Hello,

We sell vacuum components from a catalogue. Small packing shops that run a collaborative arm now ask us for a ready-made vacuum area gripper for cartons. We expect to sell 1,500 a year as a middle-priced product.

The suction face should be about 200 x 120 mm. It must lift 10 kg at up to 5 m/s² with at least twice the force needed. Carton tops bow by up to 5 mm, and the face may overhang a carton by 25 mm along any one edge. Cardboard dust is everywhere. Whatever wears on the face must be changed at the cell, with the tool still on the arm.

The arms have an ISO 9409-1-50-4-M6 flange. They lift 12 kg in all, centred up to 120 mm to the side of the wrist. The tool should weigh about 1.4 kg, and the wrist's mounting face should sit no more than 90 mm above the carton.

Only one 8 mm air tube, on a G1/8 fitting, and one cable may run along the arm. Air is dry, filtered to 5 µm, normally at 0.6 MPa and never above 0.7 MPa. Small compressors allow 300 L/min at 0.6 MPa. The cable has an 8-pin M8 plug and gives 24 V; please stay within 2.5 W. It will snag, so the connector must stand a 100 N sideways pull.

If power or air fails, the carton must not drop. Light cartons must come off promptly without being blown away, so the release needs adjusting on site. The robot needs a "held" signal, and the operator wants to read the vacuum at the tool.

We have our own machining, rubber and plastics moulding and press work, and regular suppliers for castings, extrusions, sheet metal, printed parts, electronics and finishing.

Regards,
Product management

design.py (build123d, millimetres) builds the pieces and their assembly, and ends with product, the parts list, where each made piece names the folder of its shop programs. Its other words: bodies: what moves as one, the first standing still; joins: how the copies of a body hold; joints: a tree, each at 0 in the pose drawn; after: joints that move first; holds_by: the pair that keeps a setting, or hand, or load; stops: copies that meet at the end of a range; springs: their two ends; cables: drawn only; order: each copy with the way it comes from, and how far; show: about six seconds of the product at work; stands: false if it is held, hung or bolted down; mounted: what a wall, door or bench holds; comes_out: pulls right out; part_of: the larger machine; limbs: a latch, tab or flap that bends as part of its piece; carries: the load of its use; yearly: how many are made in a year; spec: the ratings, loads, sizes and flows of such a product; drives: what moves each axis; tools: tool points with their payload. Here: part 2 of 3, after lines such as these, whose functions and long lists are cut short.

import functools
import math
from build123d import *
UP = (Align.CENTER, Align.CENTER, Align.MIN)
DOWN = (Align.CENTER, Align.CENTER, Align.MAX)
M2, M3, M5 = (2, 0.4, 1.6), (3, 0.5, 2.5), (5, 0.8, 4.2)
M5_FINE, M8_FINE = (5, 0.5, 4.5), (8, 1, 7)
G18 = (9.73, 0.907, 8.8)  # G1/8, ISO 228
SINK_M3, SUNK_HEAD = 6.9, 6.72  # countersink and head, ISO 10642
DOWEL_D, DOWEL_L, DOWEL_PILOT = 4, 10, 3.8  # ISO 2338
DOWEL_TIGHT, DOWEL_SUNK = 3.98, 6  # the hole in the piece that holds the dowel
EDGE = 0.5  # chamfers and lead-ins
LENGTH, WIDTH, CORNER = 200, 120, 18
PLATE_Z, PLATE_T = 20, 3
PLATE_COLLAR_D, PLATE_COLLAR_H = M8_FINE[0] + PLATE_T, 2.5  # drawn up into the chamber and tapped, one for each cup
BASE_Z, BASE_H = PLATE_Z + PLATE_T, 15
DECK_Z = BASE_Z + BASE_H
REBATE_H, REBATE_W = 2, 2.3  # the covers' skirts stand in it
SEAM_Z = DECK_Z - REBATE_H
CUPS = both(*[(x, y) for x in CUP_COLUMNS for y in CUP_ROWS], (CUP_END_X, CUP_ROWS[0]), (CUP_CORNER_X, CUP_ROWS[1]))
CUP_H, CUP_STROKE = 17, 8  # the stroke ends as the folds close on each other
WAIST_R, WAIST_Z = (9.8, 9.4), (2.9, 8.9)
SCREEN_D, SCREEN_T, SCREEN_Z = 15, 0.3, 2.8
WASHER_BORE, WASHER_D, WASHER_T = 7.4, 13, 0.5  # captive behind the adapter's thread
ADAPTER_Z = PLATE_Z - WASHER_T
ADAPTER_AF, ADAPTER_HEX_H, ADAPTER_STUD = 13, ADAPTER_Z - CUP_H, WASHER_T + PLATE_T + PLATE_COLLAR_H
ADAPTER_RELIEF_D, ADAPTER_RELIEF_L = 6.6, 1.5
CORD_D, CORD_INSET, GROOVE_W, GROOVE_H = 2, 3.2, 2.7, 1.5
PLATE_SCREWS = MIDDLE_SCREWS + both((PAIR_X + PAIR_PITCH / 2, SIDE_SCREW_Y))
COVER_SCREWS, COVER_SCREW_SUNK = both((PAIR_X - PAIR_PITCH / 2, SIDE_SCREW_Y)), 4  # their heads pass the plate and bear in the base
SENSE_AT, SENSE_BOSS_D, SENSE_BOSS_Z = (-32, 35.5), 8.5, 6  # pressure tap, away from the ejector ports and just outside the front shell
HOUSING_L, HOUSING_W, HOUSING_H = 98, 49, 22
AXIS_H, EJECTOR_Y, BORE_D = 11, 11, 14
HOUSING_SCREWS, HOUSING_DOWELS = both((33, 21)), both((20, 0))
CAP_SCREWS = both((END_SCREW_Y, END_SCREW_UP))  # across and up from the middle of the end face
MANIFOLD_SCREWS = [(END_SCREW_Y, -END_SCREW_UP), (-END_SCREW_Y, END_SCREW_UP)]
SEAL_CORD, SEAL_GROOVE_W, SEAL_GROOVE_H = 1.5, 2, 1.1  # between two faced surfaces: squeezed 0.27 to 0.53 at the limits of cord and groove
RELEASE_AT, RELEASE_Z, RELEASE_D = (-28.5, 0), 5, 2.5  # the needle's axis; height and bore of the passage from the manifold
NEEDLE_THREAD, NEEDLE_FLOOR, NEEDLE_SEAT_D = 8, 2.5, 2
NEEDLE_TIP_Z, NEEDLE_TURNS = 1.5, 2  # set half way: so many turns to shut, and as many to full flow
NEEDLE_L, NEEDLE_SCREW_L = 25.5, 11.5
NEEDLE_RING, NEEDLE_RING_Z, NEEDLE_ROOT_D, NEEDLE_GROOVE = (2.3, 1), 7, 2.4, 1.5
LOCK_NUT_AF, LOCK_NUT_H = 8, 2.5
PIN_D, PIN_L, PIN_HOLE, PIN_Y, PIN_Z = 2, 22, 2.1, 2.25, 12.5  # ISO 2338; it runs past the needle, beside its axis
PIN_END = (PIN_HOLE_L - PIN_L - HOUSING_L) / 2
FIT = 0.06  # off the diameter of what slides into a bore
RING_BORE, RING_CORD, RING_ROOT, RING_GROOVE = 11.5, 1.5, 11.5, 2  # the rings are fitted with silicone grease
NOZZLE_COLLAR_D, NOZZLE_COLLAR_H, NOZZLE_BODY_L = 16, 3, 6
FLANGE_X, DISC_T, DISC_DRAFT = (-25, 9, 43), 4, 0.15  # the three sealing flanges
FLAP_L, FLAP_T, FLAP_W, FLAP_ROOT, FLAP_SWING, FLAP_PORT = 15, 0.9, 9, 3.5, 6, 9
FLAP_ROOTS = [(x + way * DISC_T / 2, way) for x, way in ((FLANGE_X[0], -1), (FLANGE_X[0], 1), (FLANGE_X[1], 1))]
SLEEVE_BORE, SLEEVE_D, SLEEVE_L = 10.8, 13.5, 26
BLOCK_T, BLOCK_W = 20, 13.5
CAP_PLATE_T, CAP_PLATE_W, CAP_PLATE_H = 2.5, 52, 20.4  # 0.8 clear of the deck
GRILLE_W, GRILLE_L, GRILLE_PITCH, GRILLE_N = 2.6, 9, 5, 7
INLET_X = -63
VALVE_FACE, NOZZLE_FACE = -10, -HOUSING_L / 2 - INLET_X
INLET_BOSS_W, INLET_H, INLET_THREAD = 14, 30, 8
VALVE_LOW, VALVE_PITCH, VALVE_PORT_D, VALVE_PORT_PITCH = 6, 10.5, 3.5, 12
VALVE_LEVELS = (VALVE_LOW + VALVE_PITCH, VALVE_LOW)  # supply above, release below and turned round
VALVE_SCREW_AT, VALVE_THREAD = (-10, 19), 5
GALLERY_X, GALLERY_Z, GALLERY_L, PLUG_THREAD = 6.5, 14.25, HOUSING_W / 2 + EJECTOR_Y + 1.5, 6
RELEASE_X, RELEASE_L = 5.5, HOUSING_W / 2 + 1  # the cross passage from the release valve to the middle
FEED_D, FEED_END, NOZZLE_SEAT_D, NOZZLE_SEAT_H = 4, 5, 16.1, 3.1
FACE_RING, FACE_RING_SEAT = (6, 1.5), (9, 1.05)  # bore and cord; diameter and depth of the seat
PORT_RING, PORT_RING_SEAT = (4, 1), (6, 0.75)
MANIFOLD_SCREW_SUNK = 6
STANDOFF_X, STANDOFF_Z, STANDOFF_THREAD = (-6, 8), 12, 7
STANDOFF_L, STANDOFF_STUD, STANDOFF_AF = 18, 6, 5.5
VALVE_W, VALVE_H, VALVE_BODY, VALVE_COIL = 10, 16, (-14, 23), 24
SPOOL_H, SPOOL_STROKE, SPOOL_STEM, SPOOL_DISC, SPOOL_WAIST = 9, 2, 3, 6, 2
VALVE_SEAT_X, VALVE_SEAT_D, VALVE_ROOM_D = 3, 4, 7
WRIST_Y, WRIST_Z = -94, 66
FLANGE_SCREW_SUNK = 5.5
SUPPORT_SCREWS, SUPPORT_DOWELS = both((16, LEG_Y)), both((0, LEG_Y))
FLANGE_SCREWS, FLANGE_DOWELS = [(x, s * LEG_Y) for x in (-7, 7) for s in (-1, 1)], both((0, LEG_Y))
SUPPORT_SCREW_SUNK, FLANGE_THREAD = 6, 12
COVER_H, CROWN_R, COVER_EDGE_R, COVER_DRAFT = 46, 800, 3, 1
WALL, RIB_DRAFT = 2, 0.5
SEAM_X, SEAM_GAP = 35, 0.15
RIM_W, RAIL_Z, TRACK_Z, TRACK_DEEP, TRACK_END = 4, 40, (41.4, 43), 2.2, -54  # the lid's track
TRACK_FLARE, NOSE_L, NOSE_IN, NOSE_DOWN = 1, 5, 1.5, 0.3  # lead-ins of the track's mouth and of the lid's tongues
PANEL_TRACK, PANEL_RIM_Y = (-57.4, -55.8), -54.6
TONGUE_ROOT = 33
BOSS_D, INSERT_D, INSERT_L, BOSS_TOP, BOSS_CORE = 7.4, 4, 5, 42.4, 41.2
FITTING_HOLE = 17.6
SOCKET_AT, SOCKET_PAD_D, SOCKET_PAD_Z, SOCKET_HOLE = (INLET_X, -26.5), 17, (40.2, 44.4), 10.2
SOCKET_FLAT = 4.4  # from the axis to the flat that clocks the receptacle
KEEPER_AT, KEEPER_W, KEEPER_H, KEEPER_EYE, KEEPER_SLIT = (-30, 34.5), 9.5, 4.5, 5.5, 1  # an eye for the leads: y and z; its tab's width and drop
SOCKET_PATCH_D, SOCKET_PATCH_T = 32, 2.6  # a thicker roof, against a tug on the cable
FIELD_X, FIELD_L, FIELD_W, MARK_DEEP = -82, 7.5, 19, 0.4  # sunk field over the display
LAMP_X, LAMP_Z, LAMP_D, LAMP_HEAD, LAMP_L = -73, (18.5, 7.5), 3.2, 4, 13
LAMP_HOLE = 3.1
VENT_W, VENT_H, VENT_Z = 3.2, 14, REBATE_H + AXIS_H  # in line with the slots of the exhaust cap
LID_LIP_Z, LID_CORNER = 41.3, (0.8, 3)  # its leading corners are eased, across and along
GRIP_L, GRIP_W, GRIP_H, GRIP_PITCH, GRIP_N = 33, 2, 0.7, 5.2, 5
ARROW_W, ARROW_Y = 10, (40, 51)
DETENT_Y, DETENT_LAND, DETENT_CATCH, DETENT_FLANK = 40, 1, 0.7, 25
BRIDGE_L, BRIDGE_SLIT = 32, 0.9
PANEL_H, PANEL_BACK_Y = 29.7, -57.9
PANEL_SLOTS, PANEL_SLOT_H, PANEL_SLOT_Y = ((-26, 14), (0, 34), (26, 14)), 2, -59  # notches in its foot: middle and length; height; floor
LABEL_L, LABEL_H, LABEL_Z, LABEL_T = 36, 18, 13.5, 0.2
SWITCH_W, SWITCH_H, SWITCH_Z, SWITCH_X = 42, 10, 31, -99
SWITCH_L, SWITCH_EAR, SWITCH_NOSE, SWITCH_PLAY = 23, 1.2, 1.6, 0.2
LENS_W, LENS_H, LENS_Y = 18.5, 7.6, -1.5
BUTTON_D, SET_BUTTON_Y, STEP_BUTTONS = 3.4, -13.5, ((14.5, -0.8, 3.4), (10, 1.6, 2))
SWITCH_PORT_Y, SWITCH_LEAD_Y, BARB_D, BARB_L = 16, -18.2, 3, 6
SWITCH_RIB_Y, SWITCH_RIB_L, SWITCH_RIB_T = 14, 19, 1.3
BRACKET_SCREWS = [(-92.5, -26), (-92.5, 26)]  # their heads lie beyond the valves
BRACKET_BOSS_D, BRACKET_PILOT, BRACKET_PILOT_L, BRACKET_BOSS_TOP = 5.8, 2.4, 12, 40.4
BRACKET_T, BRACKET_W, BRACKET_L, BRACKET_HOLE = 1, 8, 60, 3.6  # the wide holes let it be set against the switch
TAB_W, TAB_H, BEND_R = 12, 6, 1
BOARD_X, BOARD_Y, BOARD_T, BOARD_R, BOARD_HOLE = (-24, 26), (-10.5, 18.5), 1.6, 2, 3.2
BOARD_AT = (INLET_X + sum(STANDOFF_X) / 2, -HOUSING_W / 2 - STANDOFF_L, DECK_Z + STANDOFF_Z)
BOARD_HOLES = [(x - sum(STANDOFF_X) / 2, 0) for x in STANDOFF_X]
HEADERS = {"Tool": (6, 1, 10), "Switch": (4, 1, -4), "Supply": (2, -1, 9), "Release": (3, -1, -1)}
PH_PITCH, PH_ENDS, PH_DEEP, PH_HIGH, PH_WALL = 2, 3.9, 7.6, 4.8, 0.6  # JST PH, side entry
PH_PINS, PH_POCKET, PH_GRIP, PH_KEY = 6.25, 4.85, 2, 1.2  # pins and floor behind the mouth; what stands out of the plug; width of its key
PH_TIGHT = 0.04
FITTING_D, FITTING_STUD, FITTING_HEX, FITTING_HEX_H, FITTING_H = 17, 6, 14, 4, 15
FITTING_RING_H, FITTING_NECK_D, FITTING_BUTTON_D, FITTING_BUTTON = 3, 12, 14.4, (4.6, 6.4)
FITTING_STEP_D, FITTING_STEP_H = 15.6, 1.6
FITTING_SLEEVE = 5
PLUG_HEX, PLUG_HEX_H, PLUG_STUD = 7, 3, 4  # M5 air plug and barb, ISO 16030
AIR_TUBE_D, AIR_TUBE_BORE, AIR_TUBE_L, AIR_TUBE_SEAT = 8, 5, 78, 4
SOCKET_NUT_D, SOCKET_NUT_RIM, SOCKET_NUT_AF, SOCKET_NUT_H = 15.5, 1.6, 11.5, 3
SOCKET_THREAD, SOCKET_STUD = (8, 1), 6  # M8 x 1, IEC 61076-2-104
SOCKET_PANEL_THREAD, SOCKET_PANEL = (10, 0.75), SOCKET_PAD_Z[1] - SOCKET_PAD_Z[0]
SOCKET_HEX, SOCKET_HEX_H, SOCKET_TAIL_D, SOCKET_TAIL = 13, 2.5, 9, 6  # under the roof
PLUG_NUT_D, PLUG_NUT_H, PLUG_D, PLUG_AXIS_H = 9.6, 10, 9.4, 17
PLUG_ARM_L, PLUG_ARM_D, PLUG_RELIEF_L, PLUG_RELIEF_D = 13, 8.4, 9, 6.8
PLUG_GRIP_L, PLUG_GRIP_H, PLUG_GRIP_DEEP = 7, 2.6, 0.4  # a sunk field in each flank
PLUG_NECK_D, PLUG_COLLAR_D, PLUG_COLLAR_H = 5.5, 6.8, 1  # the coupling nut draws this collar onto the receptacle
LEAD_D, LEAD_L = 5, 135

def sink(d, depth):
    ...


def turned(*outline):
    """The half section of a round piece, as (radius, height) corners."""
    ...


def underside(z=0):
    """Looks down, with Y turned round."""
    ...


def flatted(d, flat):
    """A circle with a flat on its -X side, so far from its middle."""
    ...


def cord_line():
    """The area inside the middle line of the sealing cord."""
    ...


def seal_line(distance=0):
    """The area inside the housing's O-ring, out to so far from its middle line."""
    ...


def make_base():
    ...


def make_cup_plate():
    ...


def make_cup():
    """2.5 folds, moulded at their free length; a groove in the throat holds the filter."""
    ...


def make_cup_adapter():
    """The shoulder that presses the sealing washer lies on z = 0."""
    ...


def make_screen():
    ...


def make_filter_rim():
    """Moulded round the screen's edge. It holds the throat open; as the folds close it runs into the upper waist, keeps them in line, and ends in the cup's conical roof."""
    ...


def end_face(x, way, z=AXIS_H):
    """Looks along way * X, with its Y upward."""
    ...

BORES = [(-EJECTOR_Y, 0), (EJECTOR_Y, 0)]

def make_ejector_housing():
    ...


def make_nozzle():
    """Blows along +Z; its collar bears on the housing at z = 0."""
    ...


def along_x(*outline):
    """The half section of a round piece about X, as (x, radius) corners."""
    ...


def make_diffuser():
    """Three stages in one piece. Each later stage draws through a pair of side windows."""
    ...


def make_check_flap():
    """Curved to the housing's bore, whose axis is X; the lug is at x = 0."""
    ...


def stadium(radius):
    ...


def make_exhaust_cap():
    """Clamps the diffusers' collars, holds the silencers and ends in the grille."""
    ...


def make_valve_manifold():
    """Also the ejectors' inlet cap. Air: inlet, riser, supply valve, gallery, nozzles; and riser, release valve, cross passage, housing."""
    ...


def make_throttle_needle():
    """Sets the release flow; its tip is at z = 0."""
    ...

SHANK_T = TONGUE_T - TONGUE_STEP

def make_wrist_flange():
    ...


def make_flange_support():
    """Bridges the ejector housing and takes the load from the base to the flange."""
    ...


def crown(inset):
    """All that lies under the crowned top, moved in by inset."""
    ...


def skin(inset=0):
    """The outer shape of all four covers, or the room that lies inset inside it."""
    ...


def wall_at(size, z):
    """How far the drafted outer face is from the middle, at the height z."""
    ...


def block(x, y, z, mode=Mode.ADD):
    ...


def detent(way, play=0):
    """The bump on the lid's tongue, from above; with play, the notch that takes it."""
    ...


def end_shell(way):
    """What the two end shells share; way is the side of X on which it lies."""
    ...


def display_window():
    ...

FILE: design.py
def lamp_holes():
    with BuildPart() as holes:
        with BuildSketch(Plane.XZ.offset(WIDTH / 2 - WALL - 1)):
            with Locations(*[(LAMP_X, z) for z in LAMP_Z]):
                Circle(LAMP_HOLE / 2)
        extrude(amount=CORNER)
    return holes.part


def keeper_eye():
    """The leads are pressed one by one through its slit."""
    with BuildPart() as eye:
        with BuildSketch(Plane.YZ.offset(1 - SEAM_X)):
            with Locations(KEEPER_AT):
                Circle(KEEPER_EYE / 2)
                Rectangle(KEEPER_SLIT, KEEPER_H, align=(Align.CENTER, Align.MAX))
        extrude(amount=-WALL - 1.5)
    return eye.part


def sunk_mark(outline):
    """A shallow recess that follows the crown."""
    with BuildPart() as mark:
        extrude(outline, 2 * COVER_H, dir=(0, 0, 1))
        add(crown(MARK_DEEP), mode=Mode.SUBTRACT)
    return mark.part


def make_front_shell():
    switch_top, switch_bottom = SWITCH_Z + SWITCH_H / 2, SWITCH_Z - SWITCH_H / 2
    with BuildSketch() as field:
        with Locations((FIELD_X, 0)):
            RectangleRounded(FIELD_L, FIELD_W, 0.6)
    with BuildPart() as shell:
        add(end_shell(-1))
        with BuildPart(mode=Mode.PRIVATE) as seats:
            with BuildSketch(Plane.XY.offset(switch_top + SWITCH_PLAY)):
                with Locations(*[(SWITCH_X + SWITCH_RIB_L / 2, s * SWITCH_RIB_Y) for s in (-1, 1)]):
                    Rectangle(SWITCH_RIB_L, SWITCH_RIB_T)
            extrude(amount=SWITCH_H, taper=-RIB_DRAFT)
            with BuildSketch(Plane.XY.offset(switch_bottom)):
                with Locations(*BRACKET_SCREWS):
                    Circle(BRACKET_BOSS_D / 2)
            extrude(amount=BRACKET_BOSS_TOP - switch_bottom, taper=-1)
            add(skin(WALL / 2), mode=Mode.INTERSECT)
        add(seats.part)
        with BuildPart(mode=Mode.PRIVATE) as keeper:
            with BuildSketch(Plane.XY.offset(KEEPER_AT[1] - KEEPER_H)):
                with Locations((-SEAM_X, KEEPER_AT[0])):
                    Rectangle(2 * WALL, KEEPER_W)
            extrude(amount=RAIL_Z + EDGE - KEEPER_AT[1] + KEEPER_H, taper=-1)
            block((-SEAM_X, 0), (-WIDTH, 0), (0, COVER_H), Mode.SUBTRACT)
            add(keeper_eye(), mode=Mode.SUBTRACT)
        add(keeper.part)
        with BuildPart(mode=Mode.PRIVATE) as patch:
            with Locations(SOCKET_AT):
                Cylinder(SOCKET_PATCH_D / 2, COVER_H, align=UP)
            add(crown(WALL / 2), mode=Mode.INTERSECT)
            add(crown(SOCKET_PATCH_T), mode=Mode.SUBTRACT)
        add(patch.part)
        with BuildSketch(Plane.XY.offset(switch_bottom)):
            with Locations(*BRACKET_SCREWS):
                Circle(BRACKET_PILOT / 2)
        extrude(amount=BRACKET_PILOT_L, taper=RIB_DRAFT, mode=Mode.SUBTRACT)
        with Locations((*SOCKET_AT, SOCKET_PAD_Z[1])):  # level seats for the receptacle and its nut
            Cylinder(SOCKET_PAD_D / 2, SOCKET_PANEL, align=DOWN)
        extrude(Pos(*SOCKET_AT, COVER_H) * flatted(SOCKET_HOLE, SOCKET_FLAT + 0.1), COVER_H / 4, dir=(0, 0, -1), mode=Mode.SUBTRACT)
        with Locations((INLET_X, 0, COVER_H)):
            sink(FITTING_HOLE, COVER_H / 4)
        add([display_window(), lamp_holes(), sunk_mark(field.sketch)], mode=Mode.SUBTRACT)
    return shell.part


def vent_slots():
    with BuildPart() as slots:
        with BuildSketch(Plane.YZ.offset(LENGTH / 2 - WALL - 1)):
            with Locations((0, VENT_Z)):
                with GridLocations(GRILLE_PITCH, 0, GRILLE_N, 1):
                    SlotOverall(VENT_H, VENT_W, rotation=90)
        extrude(amount=CORNER)
    return slots.part


def make_rear_shell():
    with BuildPart() as shell:
        add(end_shell(1))
        add(vent_slots(), mode=Mode.SUBTRACT)
    return shell.part


LID_HALF = SEAM_X - SEAM_GAP
LID_TONGUE_Z = (TRACK_Z[0] + SEAM_GAP, TRACK_Z[1] - SEAM_GAP)
LID_TONGUE_Y = (TRACK_END + SEAM_GAP, WIDTH / 2 - WALL)


def lid_tongues():
    (low, high), (nose, tail), edge = LID_TONGUE_Z, LID_TONGUE_Y, SEAM_X + TRACK_DEEP - SEAM_GAP
    with BuildPart() as tongues:
        with BuildSketch(Plane.XY.offset(low)):
            Polygon((TONGUE_ROOT, nose), (edge - NOSE_IN, nose), (edge, nose + NOSE_L), (edge, tail), (TONGUE_ROOT, tail), align=None)
            add(detent(1))
            with Locations((LID_HALF, DETENT_Y)):
                Rectangle(BRIDGE_SLIT, BRIDGE_L, align=(Align.MIN, Align.CENTER), mode=Mode.SUBTRACT)
        extrude(amount=high - low)
        with BuildSketch(Plane.YZ):
            Polygon((nose, low), (tail, low), (tail, high), (nose + NOSE_L, high), (nose, high - NOSE_DOWN), align=None)
        extrude(amount=LENGTH, mode=Mode.INTERSECT)
        mirror(about=Plane.YZ)
    return tongues.part


def make_lid():
    """Slides off toward +Y, away from the flange, and bares the flange's screws and the release throttle."""
    low, high = LID_TONGUE_Z
    narrow = LID_HALF - low * math.tan(math.radians(RIB_DRAFT + 0.1))
    across, along = LID_CORNER
    with BuildSketch() as arrow:
        Polygon((-ARROW_W / 2, ARROW_Y[0]), (ARROW_W / 2, ARROW_Y[0]), (0, ARROW_Y[1]), align=None)
    with BuildPart() as lid:
        add(skin())
        add(skin(WALL), mode=Mode.SUBTRACT)
        for way in (-1, 1):
            block((way * TONGUE_ROOT, way * SEAM_X), LID_TONGUE_Y, (low, COVER_H - WALL))
        with BuildSketch(Plane.XZ):  # drafted both ways from the tongues
            side = [(narrow, 0), (LID_HALF, low), (LID_HALF, high), (narrow, low + high)]
            Polygon(*side, *[(-x, z) for x, z in reversed(side)], align=None)
        extrude(amount=WIDTH, both=True, mode=Mode.INTERSECT)
        block((-LENGTH, LENGTH), (-WIDTH, 0), (-1, LID_LIP_Z), Mode.SUBTRACT)
        with BuildSketch():
            Polygon((LID_HALF - across, -WIDTH / 2), (LID_HALF + across, -WIDTH / 2), (LID_HALF + across, 2 * along - WIDTH / 2), align=None)
            mirror(about=Plane.YZ)
        extrude(amount=COVER_H, dir=(0, 0, 1), mode=Mode.SUBTRACT)
        add(lid_tongues())
        with BuildPart(mode=Mode.PRIVATE) as grips:
            with BuildSketch(Plane.XY.offset(COVER_H - WALL / 2)):
                with GridLocations(0, GRIP_PITCH, 1, GRIP_N):
                    SlotOverall(GRIP_L, GRIP_W)
            extrude(amount=WALL / 2 + GRIP_H)
            fillet(grips.edges().group_by(Axis.Z)[-1], EDGE)
        add(grips.part)
        add(sunk_mark(arrow.sketch), mode=Mode.SUBTRACT)
    return lid.part


def on_panel(depth=0):
    """The side panel's sloping face, at the middle of its label."""
    lean = math.radians(COVER_DRAFT)
    return Plane((0, -wall_at(WIDTH, LABEL_Z), LABEL_Z), x_dir=(1, 0, 0), z_dir=(0, -math.cos(lean), math.sin(lean))).offset(-depth)


def make_side_panel():
    with BuildPart() as panel:
        with BuildSketch(Plane.YZ):
            Polygon((-wall_at(WIDTH, 0), 0), (PANEL_BACK_Y, 0), (PANEL_BACK_Y, PANEL_H), (-wall_at(WIDTH, PANEL_H), PANEL_H), align=None)
        extrude(amount=LID_HALF, both=True)
        z, back = (REBATE_H + 0.2, PANEL_H), PANEL_TRACK[1] - SEAM_GAP
        for way in (-1, 1):
            block((way * TONGUE_ROOT, way * LID_HALF), (PANEL_BACK_Y, back), z)
            block((way * TONGUE_ROOT, way * (SEAM_X + TRACK_DEEP - SEAM_GAP)), (PANEL_TRACK[0] + SEAM_GAP, back), z)
        for x, length in PANEL_SLOTS:
            block((x - length / 2, x + length / 2), (-WIDTH, PANEL_SLOT_Y), (0, PANEL_SLOT_H), Mode.SUBTRACT)
        with BuildSketch(on_panel(LABEL_T)):
            RectangleRounded(LABEL_L + 1, LABEL_H + 1, 1)
        extrude(amount=1, mode=Mode.SUBTRACT)
    return panel.part


TAB_X = SWITCH_X + SWITCH_L - BRACKET_SCREWS[0][0]
BRACKET_HOLES = [(0, y) for _, y in BRACKET_SCREWS]


def make_switch_bracket():
    """A strap under the pressure switch, with a tab behind it."""
    with BuildPart() as bracket:
        with BuildSketch():
            SlotOverall(BRACKET_L, BRACKET_W, rotation=90)
            with Locations(*BRACKET_HOLES):
                Circle(BRACKET_HOLE / 2, mode=Mode.SUBTRACT)
        extrude(amount=BRACKET_T)
        with BuildSketch(Plane.XZ) as tab:
            Polygon((0, 0), (TAB_X + BRACKET_T, 0), (TAB_X + BRACKET_T, TAB_H), (TAB_X, TAB_H), (TAB_X, BRACKET_T), (0, BRACKET_T), align=None)
            fillet(tab.vertices().sort_by_distance((TAB_X, BRACKET_T))[0], BEND_R)
            fillet(tab.vertices().sort_by_distance((TAB_X + BRACKET_T, 0))[0], BEND_R + BRACKET_T)
        extrude(amount=TAB_W / 2, both=True)
    return bracket.part


def make_board():
    with BuildPart() as board:
        with BuildSketch():
            with Locations((sum(BOARD_X) / 2, sum(BOARD_Y) / 2)):
                RectangleRounded(BOARD_X[1] - BOARD_X[0], BOARD_Y[1] - BOARD_Y[0], BOARD_R)
            with Locations(*BOARD_HOLES):
                Circle(BOARD_HOLE / 2, mode=Mode.SUBTRACT)
        extrude(amount=BOARD_T)
    return board.part


# Bought units, to their outer sizes

def make_valve_body():
    """Base-mounted 2/2 valve with its pilot and coil; the ports lie in z = 0."""
    start, end = VALVE_BODY
    with BuildPart() as valve:
        block((start, end), (-VALVE_W / 2, VALVE_W / 2), (0, VALVE_H))
        block((start - VALVE_COIL, start), (-VALVE_W / 2, VALVE_W / 2), (1, VALVE_H))
        fillet(valve.edges().filter_by(Axis.Y).group_by(Axis.X)[0], 1.5)
        with Locations(underside()):
            with Locations((0, 0), (VALVE_PORT_PITCH, 0)):
                sink(VALVE_PORT_D, SPOOL_H)
                sink(*PORT_RING_SEAT)
            with Locations(*[(x, 0) for x in VALVE_SCREW_AT]):
                sink(M2[0] + 0.2, VALVE_H)
        guide, room, seat = (SPOOL_STEM + FIT) / 2, VALVE_ROOM_D / 2, VALVE_SEAT_D / 2
        way = along_x((-8, 0), (-8, guide), (-3, guide), (-3, room), (VALVE_SEAT_X, room), (VALVE_SEAT_X, seat), (6, seat), (6, room), (14, room), (14, guide), (17.2, guide), (17.2, 0))
        revolve(Pos(0, 0, SPOOL_H) * way, Axis((0, 0, SPOOL_H), (1, 0, 0)), mode=Mode.SUBTRACT)
    return valve.part


def make_valve_spool():
    stem, disc, waist = SPOOL_STEM / 2, SPOOL_DISC / 2, SPOOL_WAIST / 2
    with BuildPart() as spool:
        revolve(along_x((SPOOL_STROKE - 8, 0), (SPOOL_STROKE - 8, stem), (1.5, stem), (1.5, disc), (VALVE_SEAT_X, disc), (VALVE_SEAT_X, waist), (13.5, waist), (13.5, stem), (17, stem), (17, 0)), Axis.X)
    return spool.part


def make_pressure_switch():
    """The face lies in x = 0 and looks along -X."""
    with BuildPart() as switch:
        with BuildSketch(Plane.YZ):
            RectangleRounded(SWITCH_W, SWITCH_H, 0.8)
        extrude(amount=SWITCH_L)
        chamfer(switch.faces().sort_by(Axis.X)[-1].edges(), 0.7)
        block((SWITCH_NOSE, SWITCH_NOSE + 3), (-SWITCH_W / 2 - SWITCH_EAR, SWITCH_W / 2 + SWITCH_EAR), (-3, 3))
        with BuildSketch(Plane.YZ):
            with Locations((LENS_Y, 0)):
                Rectangle(LENS_W, LENS_H)
            with Locations((SET_BUTTON_Y, 0)):
                Circle(BUTTON_D / 2)
        extrude(amount=1, mode=Mode.SUBTRACT)
        for y, z, d in STEP_BUTTONS:
            with Locations(end_face(0, -1, 0) * Pos(-y, z)):
                Cone(d / 2, d / 2 - 0.3, 0.8, align=UP)
        with Locations(end_face(SWITCH_L, 1, 0) * Pos(SWITCH_PORT_Y, 0)):
            Cylinder(BARB_D / 2, BARB_L, align=UP)
            Cylinder(0.8, 2 * BARB_L, mode=Mode.SUBTRACT)
    return switch.part


def make_switch_lens():
    with BuildPart() as lens:
        Box(1, LENS_W, LENS_H, align=(Align.MIN, Align.CENTER, Align.CENTER))
    return lens.part


def make_switch_button():
    with BuildPart() as button:
        with BuildSketch(Plane.YZ.offset(1)):
            Circle(BUTTON_D / 2)
        extrude(amount=-1.8)
        fillet(button.edges().group_by(Axis.X)[0], 0.6)
    return button.part


def make_air_fitting():
    with BuildPart() as fitting:
        with BuildSketch():
            RegularPolygon(FITTING_HEX / 2, 6, major_radius=False)
        extrude(amount=FITTING_HEX_H)
        revolve(turned((0, -FITTING_STUD), (G18[0] / 2 - EDGE, -FITTING_STUD), (G18[0] / 2, EDGE - FITTING_STUD), (G18[0] / 2, FITTING_HEX_H), (FITTING_D / 2, FITTING_HEX_H),
                       (FITTING_D / 2, FITTING_H), (0, FITTING_H)), Axis.Z)
        with Locations((0, 0, FITTING_H)):
            sink(AIR_TUBE_BORE, FITTING_H + FITTING_STUD)
            sink(AIR_TUBE_D, FITTING_H - AIR_TUBE_SEAT)
            sink(FITTING_NECK_D, FITTING_SLEEVE)
    return fitting.part


def make_fitting_collar():
    """Guide ring and release button; stands on the fitting's body."""
    with BuildPart() as collar:
        Cylinder(FITTING_D / 2, FITTING_STEP_H, align=UP)
        fillet(collar.edges().group_by(Axis.Z)[-1], 0.5)
        Cylinder(FITTING_STEP_D / 2, FITTING_RING_H, align=UP)
        fillet(collar.edges().group_by(Axis.Z)[-1], 0.8)
        Cylinder(FITTING_NECK_D / 2, FITTING_BUTTON[0], align=UP)
        Cylinder(FITTING_NECK_D / 2, FITTING_SLEEVE, align=DOWN)
        with Locations((0, 0, FITTING_BUTTON[0])):
            Cylinder(FITTING_BUTTON_D / 2, FITTING_BUTTON[1] - FITTING_BUTTON[0], align=UP)
        fillet(collar.edges().group_by(Axis.Z)[-1], 0.6)
        Cylinder(AIR_TUBE_D / 2, 4 * FITTING_H, mode=Mode.SUBTRACT)
    return collar.part


def make_ring(bore, d, height):
    """Tubes, sleeves and washers."""
    with BuildPart() as ring:
        Cylinder(d / 2, height, align=UP)
        Cylinder(bore / 2, height, align=UP, mode=Mode.SUBTRACT)
    return ring.part


def make_insert():
    with BuildPart() as insert:
        Cylinder(INSERT_D / 2, INSERT_L, align=DOWN)
        sink(M3[0], INSERT_L)
    return insert.part


def make_gallery_plug():
    """The gasket is captive under the hexagon."""
    with BuildPart() as plug:
        with BuildSketch():
            RegularPolygon(PLUG_HEX / 2, 6, major_radius=False)
        extrude(amount=PLUG_HEX_H)
        Cylinder(M5[0] / 2, PLUG_STUD, align=DOWN)
    return plug.part


def make_sense_barb():
    with BuildPart() as barb:
        add(make_gallery_plug())
        Cylinder(BARB_D / 2, PLUG_HEX_H + BARB_L, align=UP)
        Cylinder(0.8, 4 * BARB_L, mode=Mode.SUBTRACT)
    return barb.part


def make_receptacle():
    """Goes in from under the roof, so that its leads and their plug pass neither hole nor nut; its hexagon seats on z = 0."""
    neck = SOCKET_PANEL + SOCKET_NUT_H
    with BuildPart() as socket:
        with BuildSketch():
            RegularPolygon(SOCKET_HEX / 2, 6, major_radius=False)
        extrude(amount=-SOCKET_HEX_H)
        Cylinder(SOCKET_TAIL_D / 2, SOCKET_TAIL, align=DOWN)
        extrude(flatted(SOCKET_PANEL_THREAD[0], SOCKET_FLAT), neck, dir=(0, 0, 1))
        Cylinder(SOCKET_THREAD[0] / 2, neck + SOCKET_STUD, align=UP)
    return socket.part


def make_receptacle_nut():
    with BuildPart() as nut:
        Cylinder(SOCKET_NUT_D / 2, SOCKET_NUT_RIM, align=UP)
        chamfer(nut.edges().group_by(Axis.Z)[-1], EDGE)
        with BuildSketch():
            RegularPolygon(SOCKET_NUT_AF / 2, 6, major_radius=False)
        extrude(amount=SOCKET_NUT_H)
        with Locations(underside()):
            sink(SOCKET_PANEL_THREAD[0], SOCKET_NUT_H)
    return nut.part


def header_width(ways):
    return (ways - 1) * PH_PITCH + PH_ENDS


def header_pocket(ways, tight=0):
    """What of a plug goes into its socket: the nose, and the key in the socket's roof."""
    half = (header_width(ways) + tight) / 2 - PH_WALL
    with BuildPart() as pocket:
        block((-PH_POCKET, 0), (-half, half), (PH_WALL, PH_HIGH - PH_WALL))
        block((-PH_POCKET, 0), (-PH_KEY / 2, PH_KEY / 2), (PH_WALL, PH_HIGH))
    return pocket.part


def make_header(ways):
    """Lies on z = 0, with its mouth in x = 0, looking along +X; the pins are not drawn"""
    half = header_width(ways) / 2
    with BuildPart() as header:
        block((-PH_DEEP, 0), (-half, half), (0, PH_HIGH))
        add(header_pocket(ways), mode=Mode.SUBTRACT)
    return header.part


def make_lead_plug(ways):
    half = header_width(ways) / 2
    with BuildPart() as plug:
        add(header_pocket(ways, PH_TIGHT))
        block((0, PH_GRIP), (-half, half), (PH_WALL / 2, PH_HIGH))
    return plug.part


def make_nut(bore, across, height):
    with BuildPart() as nut:
        with BuildSketch():
            RegularPolygon(across / 2, 6, major_radius=False)
            Circle(bore / 2, mode=Mode.SUBTRACT)
        extrude(amount=height)
    return nut.part


def make_plug_nut():
    with BuildPart() as nut:
        Cylinder(PLUG_NUT_D / 2, PLUG_NUT_H, align=UP)
        chamfer(nut.edges().filter_by(GeomType.CIRCLE), 0.3)
        with Locations(underside()):
            sink(SOCKET_THREAD[0], SOCKET_STUD + PLUG_COLLAR_H)
            sink(PLUG_NECK_D, PLUG_NUT_H)
    return nut.part


def make_elbow_plug():
    """Moulded on its lead, which leaves along +X; the coupling nut's lower face is z = 0."""
    with BuildPart() as plug:
        with Locations((0, 0, PLUG_NUT_H)):
            Cylinder(PLUG_D / 2, PLUG_AXIS_H - PLUG_NUT_H + 2, align=UP)
        fillet(plug.edges().group_by(Axis.Z)[-1], 1.5)
        with Locations((0, 0, SOCKET_STUD)):
            Cylinder(PLUG_COLLAR_D / 2, PLUG_COLLAR_H, align=UP)
            Cylinder((PLUG_NECK_D - FIT) / 2, PLUG_NUT_H - SOCKET_STUD, align=UP)
        with BuildSketch(end_face(-PLUG_D / 2 + 0.6, 1, PLUG_AXIS_H)):
            RectangleRounded(PLUG_ARM_D - 1, PLUG_ARM_D, 2.5)
        extrude(amount=PLUG_ARM_L + PLUG_D / 2 - 0.6)
        for way in (-1, 1):
            with BuildSketch(Plane.XZ.offset(way * (PLUG_ARM_D - 1) / 2)):
                with Locations(((PLUG_ARM_L + PLUG_D / 2) / 2, PLUG_AXIS_H)):
                    SlotOverall(PLUG_GRIP_L, PLUG_GRIP_H)
            extrude(amount=-way * PLUG_GRIP_DEEP, mode=Mode.SUBTRACT)
        with Locations(end_face(PLUG_ARM_L, 1, PLUG_AXIS_H)):
            Cylinder(LEAD_D / 2, LEAD_L, align=UP)
            Cone(PLUG_RELIEF_D / 2 + 0.2, PLUG_RELIEF_D / 2, PLUG_RELIEF_L / 3, align=UP)
            with Locations(*[(0, 0, PLUG_RELIEF_L / 3 + 0.8 + 2 * k) for k in range(3)]):
                Cylinder(PLUG_RELIEF_D / 2 - 0.2, 1.2, align=UP)
    return plug.part


def make_light_pipe():
    with BuildPart() as pipe:
        Cone(LAMP_HEAD / 2, LAMP_HEAD / 2 - 0.6, 0.4, align=UP)
        Cylinder(LAMP_D / 2, LAMP_L, align=DOWN)
    return pipe.part


def make_label():
    with BuildPart() as label:
        with BuildSketch():
            RectangleRounded(LABEL_L, LABEL_H, 0.6)
        extrude(amount=LABEL_T)
    return label.part


def make_silencer_block():
    with BuildPart() as pad:
        extrude(stadium(BLOCK_W / 2), BLOCK_T)
    return pad.part


def make_cord(area, d):
    """An endless round cord, laid along the edge of the area."""
    line = area.face().outer_wire()
    with BuildPart() as cord:
        with BuildSketch(Plane(line @ 0, z_dir=line % 0)):
            Circle(d / 2)
        sweep(path=line)
    return cord.part


def make_o_ring(bore, cord):
    with BuildPart() as ring:
        Torus((bore + cord) / 2, cord / 2)
    return ring.part


def make_standoff():
    with BuildPart() as standoff:
        with BuildSketch():
            RegularPolygon(STANDOFF_AF / 2, 6, major_radius=False)
        extrude(amount=STANDOFF_L)
        Cylinder(M3[0] / 2, STANDOFF_STUD, align=DOWN)
        with Locations((0, 0, STANDOFF_L)):
            sink(M3[0], STANDOFF_STUD)
    return standoff.part


def make_screw(d, length, head_d, head_h, key=0, sunk=False):
    with BuildPart() as screw:
        Cylinder(d / 2, length, align=DOWN)
        if sunk:
            Cone(d / 2, head_d / 2, head_h, align=DOWN)
        else:
            Cylinder(head_d / 2, head_h, align=UP)
        if key:
            with BuildSketch(Plane.XY.offset(0 if sunk else head_h)):
                RegularPolygon(key / 2, 6, major_radius=False)
            extrude(amount=-0.4 * d, mode=Mode.SUBTRACT)
    return screw.part


def make_dowel(d, length):
    with BuildPart() as dowel:
        Cylinder(d / 2, length, align=UP)
        chamfer(dowel.edges().filter_by(GeomType.CIRCLE), d / 10)
    return dowel.part


# Places in the product
AXIS_Z = DECK_Z + AXIS_H
VALVE_X = INLET_X + VALVE_FACE
TO_X, FROM_X, TO_Y, FROM_Y, DOWNWARD = Rot(0, 90, 0), Rot(0, -90, 0), Rot(-90, 0, 0), Rot(90, 0, 0), Rot(180, 0, 0)  # turn +Z that way
EJECTORS = [Pos(0, y, AXIS_Z) for y, _ in BORES]
VALVES = [Location(Plane((VALVE_X, 0, DECK_Z + z), x_dir=(0, way, 0), z_dir=(-1, 0, 0))) for way, z in zip((1, -1), VALVE_LEVELS)]
BOARD = Pos(*BOARD_AT) * FROM_Y
MOUTHS = {name: BOARD * Pos(BOARD_X[way > 0], y, BOARD_T) * Rot(0, 0, 90 - 90 * way) for name, (_, way, y) in HEADERS.items()}
COVERS = Pos(0, 0, SEAM_Z)
SWITCH = Pos(SWITCH_X, 0, SEAM_Z + SWITCH_Z)
BRACKET_Z = SEAM_Z + SWITCH_Z - SWITCH_H / 2 - BRACKET_T
SOCKET_Z = SEAM_Z + SOCKET_PAD_Z[0]
PLUG_Z = SOCKET_Z + SOCKET_PANEL + SOCKET_NUT_H
FITTING_Z = DECK_Z + INLET_H
NEEDLE_Z = DECK_Z + NEEDLE_TIP_Z
SUNK_Z = PLATE_Z + (SINK_M3 - SUNK_HEAD) / 2

if __name__ == "__main__":
    cup, adapter, screen, filter_rim, washer = make_cup(), make_cup_adapter(), make_screen(), make_filter_rim(), make_ring(WASHER_BORE, WASHER_D, WASHER_T)
    nozzle, diffuser, flap, sleeve = make_nozzle(), make_diffuser(), make_check_flap(), make_ring(SLEEVE_BORE, SLEEVE_D, SLEEVE_L)
    bore_ring, face_ring, port_ring = make_o_ring(RING_BORE, RING_CORD), make_o_ring(*FACE_RING), make_o_ring(*PORT_RING)
    standoff, pipe, blank = make_standoff(), make_light_pipe(), make_gallery_plug()
    dowel, insert = make_dowel(DOWEL_D, DOWEL_L), make_insert()
    m2x20, m3x6, m3x16, m3x25, m3x30 = make_screw(2, 20, 3.8, 2, 1.5), make_screw(3, 6, 5.6, 2.4), make_screw(3, 16, 5.5, 3, 2.5), make_screw(3, 25, 5.5, 3, 2.5), make_screw(3, 30, 5.5, 3, 2.5)
    m5x16, m5x30, tapping = make_screw(5, 16, 8.5, 5, 4), make_screw(5, 30, 8.5, 5, 4), make_screw(2.9, 9.5, 5.5, 2.4)
    sunk_m3x10, flanged_m3x10 = make_screw(3, 10, SUNK_HEAD, 1.86, 2, sunk=True), make_screw(3, 10, 6.9, 1.65, 2)
    assembly = Compound(children=[
        Pos(0, 0, BASE_Z) * make_base(),  # Base-1
        Pos(0, 0, PLATE_Z) * make_cup_plate(),  # Cup plate-1
        Pos(0, 0, BASE_Z + GROOVE_H / 2) * make_cord(cord_line(), CORD_D),  # Sealing cord-1
        *[Pos(x, y, SUNK_Z) * DOWNWARD * sunk_m3x10 for x, y in PLATE_SCREWS],  # Plate screw
        *[Pos(x, y, ADAPTER_Z) * washer for x, y in CUPS],  # Sealing washer
        *[Pos(x, y, ADAPTER_Z) * adapter for x, y in CUPS],  # Cup adapter
        *[Pos(x, y, 0) * cup for x, y in CUPS],  # Bellows cup
        *[Pos(x, y, SCREEN_Z) * screen for x, y in CUPS],  # Filter screen
        *[Pos(x, y, 0) * filter_rim for x, y in CUPS],  # Filter rim
        *[Pos(x, y, DECK_Z - DOWEL_SUNK) * dowel for x, y in HOUSING_DOWELS + SUPPORT_DOWELS],  # Dowel
        *[Pos(x, y, WRIST_Z - DOWEL_SUNK) * dowel for x, y in FLANGE_DOWELS],  # Dowel
        Pos(0, 0, DECK_Z - SEAL_GROOVE_H / 2) * make_cord(seal_line(), SEAL_CORD),  # Housing gasket-1
        Pos(0, 0, DECK_Z) * make_ejector_housing(),  # Ejector housing-1
        *[Pos(x, y, DECK_Z + HOUSING_H) * m3x30 for x, y in HOUSING_SCREWS],  # Housing screw
        *[place * Pos(-HOUSING_L / 2, 0, 0) * TO_X * nozzle for place in EJECTORS],  # Nozzle
        *[place * diffuser for place in EJECTORS],  # Diffuser
        *[place * Pos(x, 0, 0) * Rot(0, 0, 90 - 90 * way) * flap for place in EJECTORS for x, way in FLAP_ROOTS],  # Check flap
        *[place * Pos(x, 0, 0) * TO_X * bore_ring for place in EJECTORS for x in (NOZZLE_BODY_L / 2 - HOUSING_L / 2, *FLANGE_X)],  # Bore O-ring
        *[place * Pos(-HOUSING_L / 2 - (NOZZLE_COLLAR_H + NOZZLE_SEAT_H + FACE_RING_SEAT[1]) / 2, 0, 0) * TO_X * face_ring for place in EJECTORS],  # Nozzle O-ring

        *[place * Pos(HOUSING_L / 2, 0, 0) * TO_X * sleeve for place in EJECTORS],  # Silencer sleeve
        Location(end_face(HOUSING_L / 2 + SLEEVE_L, 1, AXIS_Z)) * make_silencer_block(),  # Silencer block-1
        Location(end_face(HOUSING_L / 2, 1, AXIS_Z)) * make_exhaust_cap(),  # Exhaust cap-1
        *[Pos(HOUSING_L / 2 + CAP_PLATE_T, y, AXIS_Z + z) * TO_X * flanged_m3x10 for y, z in CAP_SCREWS],  # Cap screw
        Pos(INLET_X, 0, DECK_Z) * make_valve_manifold(),  # Valve manifold-1
        *[Pos(VALVE_X + MANIFOLD_SCREW_SUNK, y, AXIS_Z + z) * FROM_X * m3x25 for y, z in MANIFOLD_SCREWS],  # Manifold screw
        Pos(INLET_X + GALLERY_X, HOUSING_W / 2, DECK_Z + GALLERY_Z) * TO_Y * blank,  # Gallery plug-1
        Pos(INLET_X + RELEASE_X, -HOUSING_W / 2, DECK_Z + RELEASE_Z) * FROM_Y * blank,  # Gallery plug-2
        Pos(*RELEASE_AT, NEEDLE_Z) * make_throttle_needle(),  # Throttle needle-1
        Pos(*RELEASE_AT, NEEDLE_Z + NEEDLE_RING_Z) * make_o_ring(*NEEDLE_RING),  # Needle O-ring-1
        Pos(*RELEASE_AT, DECK_Z + HOUSING_H) * make_nut(M5_FINE[0], LOCK_NUT_AF, LOCK_NUT_H),  # Needle lock nut-1
        Pos(PIN_END, PIN_Y, DECK_Z + PIN_Z) * TO_X * make_dowel(PIN_D, PIN_L),  # Stop pin-1
        VALVES[0] * make_valve_body(),  # Supply valve body-1
        VALVES[0] * Pos(-SPOOL_STROKE, 0, SPOOL_H) * make_valve_spool(),  # Supply valve spool-1
        VALVES[1] * make_valve_body(),  # Release valve body-1
        VALVES[1] * Pos(0, 0, SPOOL_H) * make_valve_spool(),  # Release valve spool-1
        *[place * Pos(x, 0, PORT_RING_SEAT[1] / 2) * port_ring for place in VALVES for x in (0, VALVE_PORT_PITCH)],  # Port O-ring
        Pos(-(HOUSING_L + PORT_RING_SEAT[1]) / 2, 0, DECK_Z + RELEASE_Z) * TO_X * port_ring,  # Port O-ring-5
        *[place * Pos(x, 0, VALVE_H) * m2x20 for place in VALVES for x in VALVE_SCREW_AT],  # Valve screw
        Pos(INLET_X, 0, FITTING_Z) * make_air_fitting(),  # Air fitting-1
        Pos(INLET_X, 0, FITTING_Z + FITTING_H) * make_fitting_collar(),  # Air fitting collar-1
        Pos(INLET_X, 0, FITTING_Z + AIR_TUBE_SEAT) * make_ring(AIR_TUBE_BORE, AIR_TUBE_D, AIR_TUBE_L),  # Air tube-1
        *[Pos(INLET_X + x, -HOUSING_W / 2, BOARD_AT[2]) * FROM_Y * standoff for x in STANDOFF_X],  # Standoff
        BOARD * make_board(),  # Valve driver board-1
        *[BOARD * Pos(x, y, BOARD_T) * m3x6 for x, y in BOARD_HOLES],  # Board screw
        MOUTHS["Tool"] * make_header(HEADERS["Tool"][0]),  # Tool socket-1
        MOUTHS["Tool"] * make_lead_plug(HEADERS["Tool"][0]),  # Tool lead plug-1
        MOUTHS["Switch"] * make_header(HEADERS["Switch"][0]),  # Switch socket-1
        MOUTHS["Switch"] * make_lead_plug(HEADERS["Switch"][0]),  # Switch lead plug-1
        MOUTHS["Supply"] * make_header(HEADERS["Supply"][0]),  # Supply socket-1
        MOUTHS["Supply"] * make_lead_plug(HEADERS["Supply"][0]),  # Supply lead plug-1
        MOUTHS["Release"] * make_header(HEADERS["Release"][0]),  # Release socket-1
        MOUTHS["Release"] * make_lead_plug(HEADERS["Release"][0]),  # Release lead plug-1
        Pos(*SENSE_AT, DECK_Z) * make_sense_barb(),  # Sensing barb-1
        Pos(0, 0, DECK_Z) * make_flange_support(),  # Flange support-1
        *[Pos(x, y, WRIST_Z - SUPPORT_SCREW_SUNK) * m5x30 for x, y in SUPPORT_SCREWS],  # Support screw
        Pos(0, WRIST_Y, WRIST_Z) * make_wrist_flange(),  # Wrist flange-1
        *[Pos(x, y, WRIST_Z + SHANK_T - FLANGE_SCREW_SUNK) * m5x16 for x, y in FLANGE_SCREWS],  # Flange screw
        COVERS * make_front_shell(),  # Front shell-1
        COVERS * make_rear_shell(),  # Rear shell-1
        COVERS * make_lid(),  # Lid-1
        COVERS * make_side_panel(),  # Side panel-1
        COVERS * Location(on_panel(LABEL_T)) * make_label(),  # Rating label-1
        *[Pos(x, y, DECK_Z) * DOWNWARD * insert for x, y in COVER_SCREWS],  # Insert
        *[Pos(x, y, BASE_Z + COVER_SCREW_SUNK) * DOWNWARD * m3x16 for x, y in COVER_SCREWS],  # Cover screw
        *[Pos(LAMP_X, -wall_at(WIDTH, z - LAMP_HEAD / 2), SEAM_Z + z) * FROM_Y * pipe for z in LAMP_Z],  # Lamp window
        SWITCH * make_pressure_switch(),  # Pressure switch-1
        SWITCH * Pos(0, LENS_Y, 0) * make_switch_lens(),  # Pressure switch display-1
        SWITCH * Pos(0, SET_BUTTON_Y, 0) * make_switch_button(),  # Pressure switch button-1
        Pos(BRACKET_SCREWS[0][0], 0, BRACKET_Z) * make_switch_bracket(),  # Switch bracket-1
        *[Pos(x, y, BRACKET_Z) * DOWNWARD * tapping for x, y in BRACKET_SCREWS],  # Bracket screw
        Pos(*SOCKET_AT, SOCKET_Z) * make_receptacle(),  # Receptacle-1
        Pos(*SOCKET_AT, SOCKET_Z + SOCKET_PANEL) * make_receptacle_nut(),  # Receptacle nut-1
        Pos(*SOCKET_AT, PLUG_Z) * make_plug_nut(),  # Plug coupling nut-1
        Pos(*SOCKET_AT, PLUG_Z) * make_elbow_plug(),  # Elbow plug-1
    ])


def copies(name, count, first=1):
    return [f"{name}-{k}" for k in range(first, first + count)]


def made(folder, material, finish, **more):
    return {"folder": folder, "material": material, "finish": finish, **more}


def bought(name, material, finish, grams, **more):
    return {"bought": name, "material": material, "finish": finish, "grams": grams, **more}


def thread(male, size, start, end):
    return {"male": male, "d": size[0], "pitch": size[1], "from": list(start), "to": list(end)}


def put(names, way, travel):
    return {"put": [names] if isinstance(names, str) else names, "from": way, "travel": travel}


def group(name, first, *steps):
    return {"group": name, "steps": [{"put": [first]}, *steps]}


def lead(d, finish, *points):
    """Each point: where, and the way that the lead runs there."""
    return {"d": d, "finish": finish, "through": [["frame", list(at), list(way)] for at, way in points]}


def cores(*colours):
    """Each wire of a flat set, with its place counted from the middle."""
    return [(k - (len(colours) - 1) / 2, colour) for k, colour in enumerate(colours)]


def board_plug(name, beside):
    """Where a wire enters its plug; beside: ways from the middle of the row, upward."""
    _, way, z = HEADERS[name]
    return (BOARD_AT[0] + BOARD_X[way > 0] + way * PH_GRIP, BOARD_AT[1] - BOARD_T - PH_HIGH / 2, BOARD_AT[2] + z + beside * PH_PITCH), (-way, 0, 0)


def turn_into(name, beside):
    """Round the board's edge from behind, and into the plug."""
    (x, y, z), (way, _, _) = end = board_plug(name, beside)
    return [((x - way * WIRE_TURN, y + WIRE_TURN, z), NEAR), end]


def through_keeper(across, up):
    y, z = KEEPER_AT[0] + across, SEAM_Z + KEEPER_AT[1] + up
    return [((-SEAM_X - WALL - 1, y, z), REAR), ((1 - SEAM_X, y, z), REAR)]


ABOVE, BELOW, FRONT, REAR, NEAR, FAR = [0, 0, 1], [0, 0, -1], [-1, 0, 0], [1, 0, 0], [0, -1, 0], [0, 1, 0]
ALUMINIUM, EXTRUDED, PALE, BLACK = "aluminium 6061-T6", "aluminium 6063-T6", "#d9dde3 anodised aluminium", "#1b1a20 plastic"
SUPPLY_VALVE = "pilot solenoid valve 2/2, normally open, 10 mm wide, base mounted, 24 V DC 0.6 W, 0.7 MPa"
RELEASE_VALVE = "pilot solenoid valve 2/2, closed at rest, 10 mm wide, base mounted, 24 V DC 0.6 W, 0.7 MPa"
PRESSURE_SWITCH = "digital vacuum pressure switch, 0 to -101 kPa, 24 V DC 40 mA, two PNP outputs"
AIR_FITTING = "push-in pneumatic fitting G1/8, 8 mm tube, straight, round body, with sealing ring, 10 bar"
RECEPTACLE = "circular connector M8 A, 8 pins, male, rear mount with flat, for panels to 4.5 mm, with leads, 30 V, 1.5 A"
CORDSET = "moulded cordset M8 A, 8 pins, female, angled, 24 V DC supply from the robot's tool socket, 1.5 A"
N = len(CUPS)
BELLOWS = [f"suction cup bellows {k}" for k in range(1, N + 1)]
FLAPS = [f"stage {stage} flap {side}" for side in ("near", "far") for stage in (1, 2, 3)]
FIRST, SECOND, THIRD = FLAPS[0::3], FLAPS[1::3], FLAPS[2::3]
FLAP_PLACES = [(x, y, way) for y, _ in BORES for x, way in FLAP_ROOTS]
WIRE_D, WIRE_PITCH, WIRE_TURN = 1, 1.1, 5
COIL_X, COIL_Y = VALVE_X - VALVE_H, VALVE_COIL * 3 / 4 - VALVE_BODY[0]  # where a valve's leads leave it
SWITCH_MID = SEAM_Z + SWITCH_Z

product = {
    "name": "Vacuum area gripper for collaborative robots, 200 x 120, 24 bellows cups",
    "yearly": 1500,
    "pieces": {
        "Base": made("base", ALUMINIUM, PALE),
        "Cup plate": made("cup_plate", "aluminium 5052-H32", PALE, threads=[thread(False, M8_FINE, (x, y, 0), (x, y, PLATE_T + PLATE_COLLAR_H)) for x, y in CUPS]),
        "Cup adapter": made("cup_adapter", ALUMINIUM, "aluminium", threads=[thread(True, M8_FINE, (0, 0, ADAPTER_RELIEF_L), (0, 0, ADAPTER_STUD))]),
        "Bellows cup": made("bellows_cup", "rubber FKM", "#7db82a rubber", flexible=True),
        "Filter screen": made("filter_screen", "stainless steel 304", "stainless steel"),
        "Filter rim": made("filter_rim", "PP", "white plastic"),
        "Ejector housing": made("ejector_housing", EXTRUDED, "aluminium", threads=[thread(False, M5_FINE, (*RELEASE_AT, HOUSING_H), (*RELEASE_AT, HOUSING_H - NEEDLE_THREAD))]),
        "Nozzle": made("nozzle", "brass C360", "brass"),
        "Diffuser": made("diffuser", "PBT-GF30", "#e6e2d6 plastic"),
        "Check flap": made("check_flap", "rubber NBR", "black rubber", flexible=True),
        "Exhaust cap": made("exhaust_cap", "PBT-GF30", "#8a8d92 plastic"),
        "Valve manifold": made("valve_manifold", ALUMINIUM, "aluminium"),
        "Throttle needle": made("throttle_needle", "brass C360", "brass", threads=[thread(True, M5_FINE, (0, 0, NEEDLE_L - NEEDLE_SCREW_L), (0, 0, NEEDLE_L))]),
        "Flange support": made("flange_support", EXTRUDED, "aluminium"),
        "Wrist flange": made("wrist_flange", ALUMINIUM, "#0a8fd8 anodised aluminium"),
        "Front shell": made("front_shell", "PC-ABS", BLACK),
        "Rear shell": made("rear_shell", "PC-ABS", BLACK),
        "Lid": made("lid", "PC-ABS", BLACK),
        "Side panel": made("side_panel", "PC-ABS", BLACK),
        "Switch bracket": made("switch_bracket", "stainless steel 304", "stainless steel"),
        "Valve driver board": made("valve_driver_board", "FR4", "green"),
        "Supply valve body": bought(SUPPLY_VALVE, "PBT", "#d8d8d2 plastic", 16),
        "Supply valve spool": bought(SUPPLY_VALVE, "aluminium", "aluminium", 0.5),
        "Release valve body": bought(RELEASE_VALVE, "PBT", "#d8d8d2 plastic", 16),
        "Release valve spool": bought(RELEASE_VALVE, "aluminium", "aluminium", 0.5),
        **{f"{name} socket": bought(f"JST S{ways}B-PH-K header, side entry, 2 A", "PA6", "white plastic", round(0.08 * ways, 2)) for name, (ways, _, _) in HEADERS.items()},
        **{f"{name} lead plug": bought(f"JST PHR-{ways} housing with crimp contacts, 2 A", "PA6", "white plastic", round(0.06 * ways, 2)) for name, (ways, _, _) in HEADERS.items()},
        "Pressure switch": bought(PRESSURE_SWITCH, "PBT", "#e4e4e0 plastic", 14),
        "Pressure switch display": bought(PRESSURE_SWITCH, "PC", "#b3141c plastic", 0.2),
        "Pressure switch button": bought(PRESSURE_SWITCH, "silicone", "#2aa6e0 plastic", 0.1),
        "Air fitting": bought(AIR_FITTING, "brass", "nickel", 17, threads=[thread(True, G18, (0, 0, 0), (0, 0, -FITTING_STUD))]),
        "Air fitting collar": bought(AIR_FITTING, "pom", "#ecebe6 plastic", 1.2),
        # The air tube and the elbow plug's lead run on along the arm; both are drawn cut off
        "Air tube": bought("polyurethane air tube 8 x 5, 0.8 MPa", "TPU", "#0a93e0 plastic", 3),
        "Receptacle": bought(RECEPTACLE, "brass", "nickel", 7, threads=[thread(True, SOCKET_PANEL_THREAD, (0, 0, 0), (0, 0, PLUG_Z - SOCKET_Z)),
                                                                       thread(True, SOCKET_THREAD, (0, 0, PLUG_Z - SOCKET_Z), (0, 0, PLUG_Z - SOCKET_Z + SOCKET_STUD))]),
        "Receptacle nut": bought("flanged panel nut M10 x 0.75, 11.5 across flats", "brass", "nickel", 1.8, threads=[thread(False, SOCKET_PANEL_THREAD, (0, 0, 0), (0, 0, SOCKET_NUT_H))]),
        "Plug coupling nut": bought(CORDSET, "brass", "nickel", 3, threads=[thread(False, SOCKET_THREAD, (0, 0, 0), (0, 0, SOCKET_STUD + PLUG_COLLAR_H))]),
        "Elbow plug": bought(CORDSET, "TPU", "#e3e4e2 plastic", 8),
        "Lamp window": bought("press-fit light pipe 3.2 x 13 with crush ribs, polycarbonate", "PC", "#c9ccd2 plastic", 0.15),
        "Rating label": bought("self-adhesive polyester label 36 x 18", "PET", "white plastic", 0.15),
        "Silencer sleeve": bought("porous polyethylene silencer sleeve 13.5 x 10.8 x 26", "HDPE", "white plastic", 0.8),
        "Silencer block": bought("porous open-cell silencer pad 36 x 14 x 20", "foam", "#d8d2b8 foam", 0.9),
        "Sensing barb": bought("barb fitting M5 with gasket, for 4 x 2.5 tube", "brass", "nickel", 1.7, threads=[thread(True, M5, (0, 0, 0), (0, 0, -PLUG_STUD))]),
        "Sealing cord": bought("O-ring cord 2 mm NBR 70, spliced endless", "rubber NBR", "black rubber", 2.8),
        "Housing gasket": bought("O-ring NBR 70, bore 75, cord 1.5", "rubber NBR", "black rubber", 0.5),
        "Sealing washer": bought("captive sealing washer M8, 7.4 x 13 x 0.5, polyamide", "PA6", "white plastic", 0.05),
        "Standoff": bought("board spacer M3 x 18, stud and socket, brass", "brass", "brass", 4,
                           threads=[thread(True, M3, (0, 0, 0), (0, 0, -STANDOFF_STUD)), thread(False, M3, (0, 0, STANDOFF_L), (0, 0, STANDOFF_L - STANDOFF_STUD))]),
        # O-rings and cord are drawn unsqueezed; their seats take 17 to 27% off them
        "Bore O-ring": {"bought": "ORING 11.5x1.5"},
        "Nozzle O-ring": {"bought": "ORING 6x1.5"},
        "Port O-ring": {"bought": "ORING 4x1"},
        "Needle O-ring": {"bought": "ORING 2.3x1"},
        "Needle lock nut": {"bought": "ISO4035 M5x0.5"},
        "Gallery plug": bought("pneumatic blanking plug M5 with captive gasket, hexagon 7, 10 bar", "brass", "nickel", 1.7, threads=[thread(True, M5, (0, 0, 0), (0, 0, -PLUG_STUD))]),
        "Dowel": {"bought": "ISO2338 4x10"},
        "Stop pin": {"bought": "ISO2338 2x22"},
        "Insert": {"bought": "INSERT M3x5"},
        # Screws that clamp metal take medium thread-locker; those of cap, valves, board and covers have a dry nylon patch, as liquid locker cracks plastics
        "Plate screw": {"bought": "ISO10642 M3x10"},
        "Housing screw": {"bought": "ISO4762 M3x30"},
        # At 0.4 N m a cap screw's flange puts 24 MPa on the glass-filled cap; its head is drawn as a disc
        "Cap screw": bought("flanged button head socket screw M3 x 10, ISO 7380-2", "steel", "blackened steel", 0.9, threads=[thread(True, M3, (0, 0, 0), (0, 0, -10))]),
        "Cover screw": {"bought": "ISO4762 M3x16"},
        "Manifold screw": {"bought": "ISO4762 M3x25"},
        "Valve screw": {"bought": "ISO4762 M2x20"},
        "Board screw": {"bought": "ISO7045 M3x6"},
        "Support screw": {"bought": "ISO4762 M5x30"},
        "Flange screw": {"bought": "ISO4762 M5x16"},
        "Bracket screw": {"bought": "TAPPING 2.9x9.5"},
    },
    "bodies": {"frame": ["Base-1"], "supply spool": ["Supply valve spool-1"], "release spool": ["Release valve spool-1"],
               "needle": ["Throttle needle-1", "Needle O-ring-1"], "lock nut": ["Needle lock nut-1"], **{f"lip {k}": [f"Filter rim-{k}", f"Filter screen-{k}"] for k in range(1, N + 1)}},
    "joins": [
        *[[f"Bellows cup-{k}", f"{other}-{k}", "snap"] for k in range(1, N + 1) for other in ("Cup adapter", "Filter rim")],
        *[[f"Filter rim-{k}", f"Filter screen-{k}", "overmould"] for k in range(1, N + 1)],
        *[[f"Sealing washer-{k}", f"Cup adapter-{k}", "snap"] for k in range(1, N + 1)],
        *[[name, "Base-1", "press"] for name in copies("Dowel", 4)],
        *[[name, "Flange support-1", "press"] for name in copies("Dowel", 2, 5)],
        # The inserts are knurled and melted in, and the light pipes hold by crush ribs; knurl and ribs are not drawn
        *[[name, "Front shell-1", "press"] for name in copies("Insert", 2) + copies("Lamp window", 2)],
        *[[name, "Rear shell-1", "press"] for name in copies("Insert", 2, 3)],
        # The lid slides right out of the shells' tracks; its two ramped detents let go at about 5 N together
        ["Lid-1", "Front shell-1", "snap"],
        ["Lid-1", "Rear shell-1", "snap"],
        *[[f"{name} socket-1", "Valve driver board-1", "solder"] for name in HEADERS],
        *[[f"{name} lead plug-1", f"{name} socket-1", "press"] for name in HEADERS],
        ["Rating label-1", "Side panel-1", "glue"],
        # The collar comes in the fitting and sinks 1 mm to free the tube, which a steel claw holds
        ["Air fitting collar-1", "Air fitting-1", "press"],
        ["Air tube-1", "Air fitting-1", "press"],
    ],
    "joints": [
        # Without current the supply valve is open and the release valve shut; each coil moves its spool to the other end.
        {"name": "supply valve", "type": "slide", "on": "frame", "moves": "supply spool", "at": [VALVE_X - SPOOL_H, 0, DECK_Z + VALVE_LEVELS[0]], "axis": FAR, "range": [0, SPOOL_STROKE]},
        {"name": "release valve", "type": "slide", "on": "frame", "moves": "release spool", "at": [VALVE_X - SPOOL_H, 0, DECK_Z + VALVE_LEVELS[1]], "axis": FAR, "range": [0, SPOOL_STROKE]},
        # With the lid off, a box spanner frees the nut and a screwdriver sets the needle, under air and power.
        {"name": "release throttle", "type": "screw", "on": "frame", "moves": "needle", "at": [*RELEASE_AT, DECK_Z + HOUSING_H - NEEDLE_THREAD / 2], "axis": ABOVE, "pitch": M5_FINE[1],
         "range": [-360 * NEEDLE_TURNS, 360 * NEEDLE_TURNS], "after": {"throttle lock": 360 * (NEEDLE_TURNS + 0.5)}, "holds_by": ["Needle lock nut-1", "Ejector housing-1"]},
        {"name": "throttle lock", "type": "screw", "on": "needle", "moves": "lock nut", "at": [*RELEASE_AT, DECK_Z + HOUSING_H + LOCK_NUT_H / 2], "axis": ABOVE, "pitch": M5_FINE[1],
         "range": [0, 360 * (NEEDLE_TIP_Z + NEEDLE_L - HOUSING_H + EDGE) / M5_FINE[1]], "comes_out": True},
        # The work and the vacuum move a lip until its folds lie on each other. At first only they guide it, so it also tilts to meet the load; over the last third the filter's rim runs in the upper waist
        *[{"name": BELLOWS[k], "type": "slide", "on": "frame", "moves": f"lip {k + 1}", "at": [x, y, WAIST_Z[1]], "axis": ABOVE, "range": [0, CUP_STROKE], "holds_by": "load"}
          for k, (x, y) in enumerate(CUPS)],
    ],
    "stops": [{"joint": "release throttle", "at": -360 * NEEDLE_TURNS, "between": ["Throttle needle-1", "Ejector housing-1"]},
              {"joint": "release throttle", "at": 360 * NEEDLE_TURNS, "between": ["Throttle needle-1", "Stop pin-1"]}],
    "springs": [{"copy": f"Bellows cup-{k + 1}", "from": ["frame", [x, y, CUP_H]], "to": [f"lip {k + 1}", [x, y, 0]]} for k, (x, y) in enumerate(CUPS)],
    # A flap curls along its length rather than turning at its root
    "limbs": [{"name": name, "of": f"Check flap-{k + 1}", "box": [[FLAP_ROOT, -FLAP_W, -BORE_D], [FLAP_L + 1, FLAP_W, 0]],
               "at": [x + way * FLAP_ROOT, y, AXIS_Z + (FLAP_T - BORE_D) / 2], "axis": [0, -way, 0], "range": [0, FLAP_SWING]} for k, (name, (x, y, way)) in enumerate(zip(FLAPS, FLAP_PLACES))],
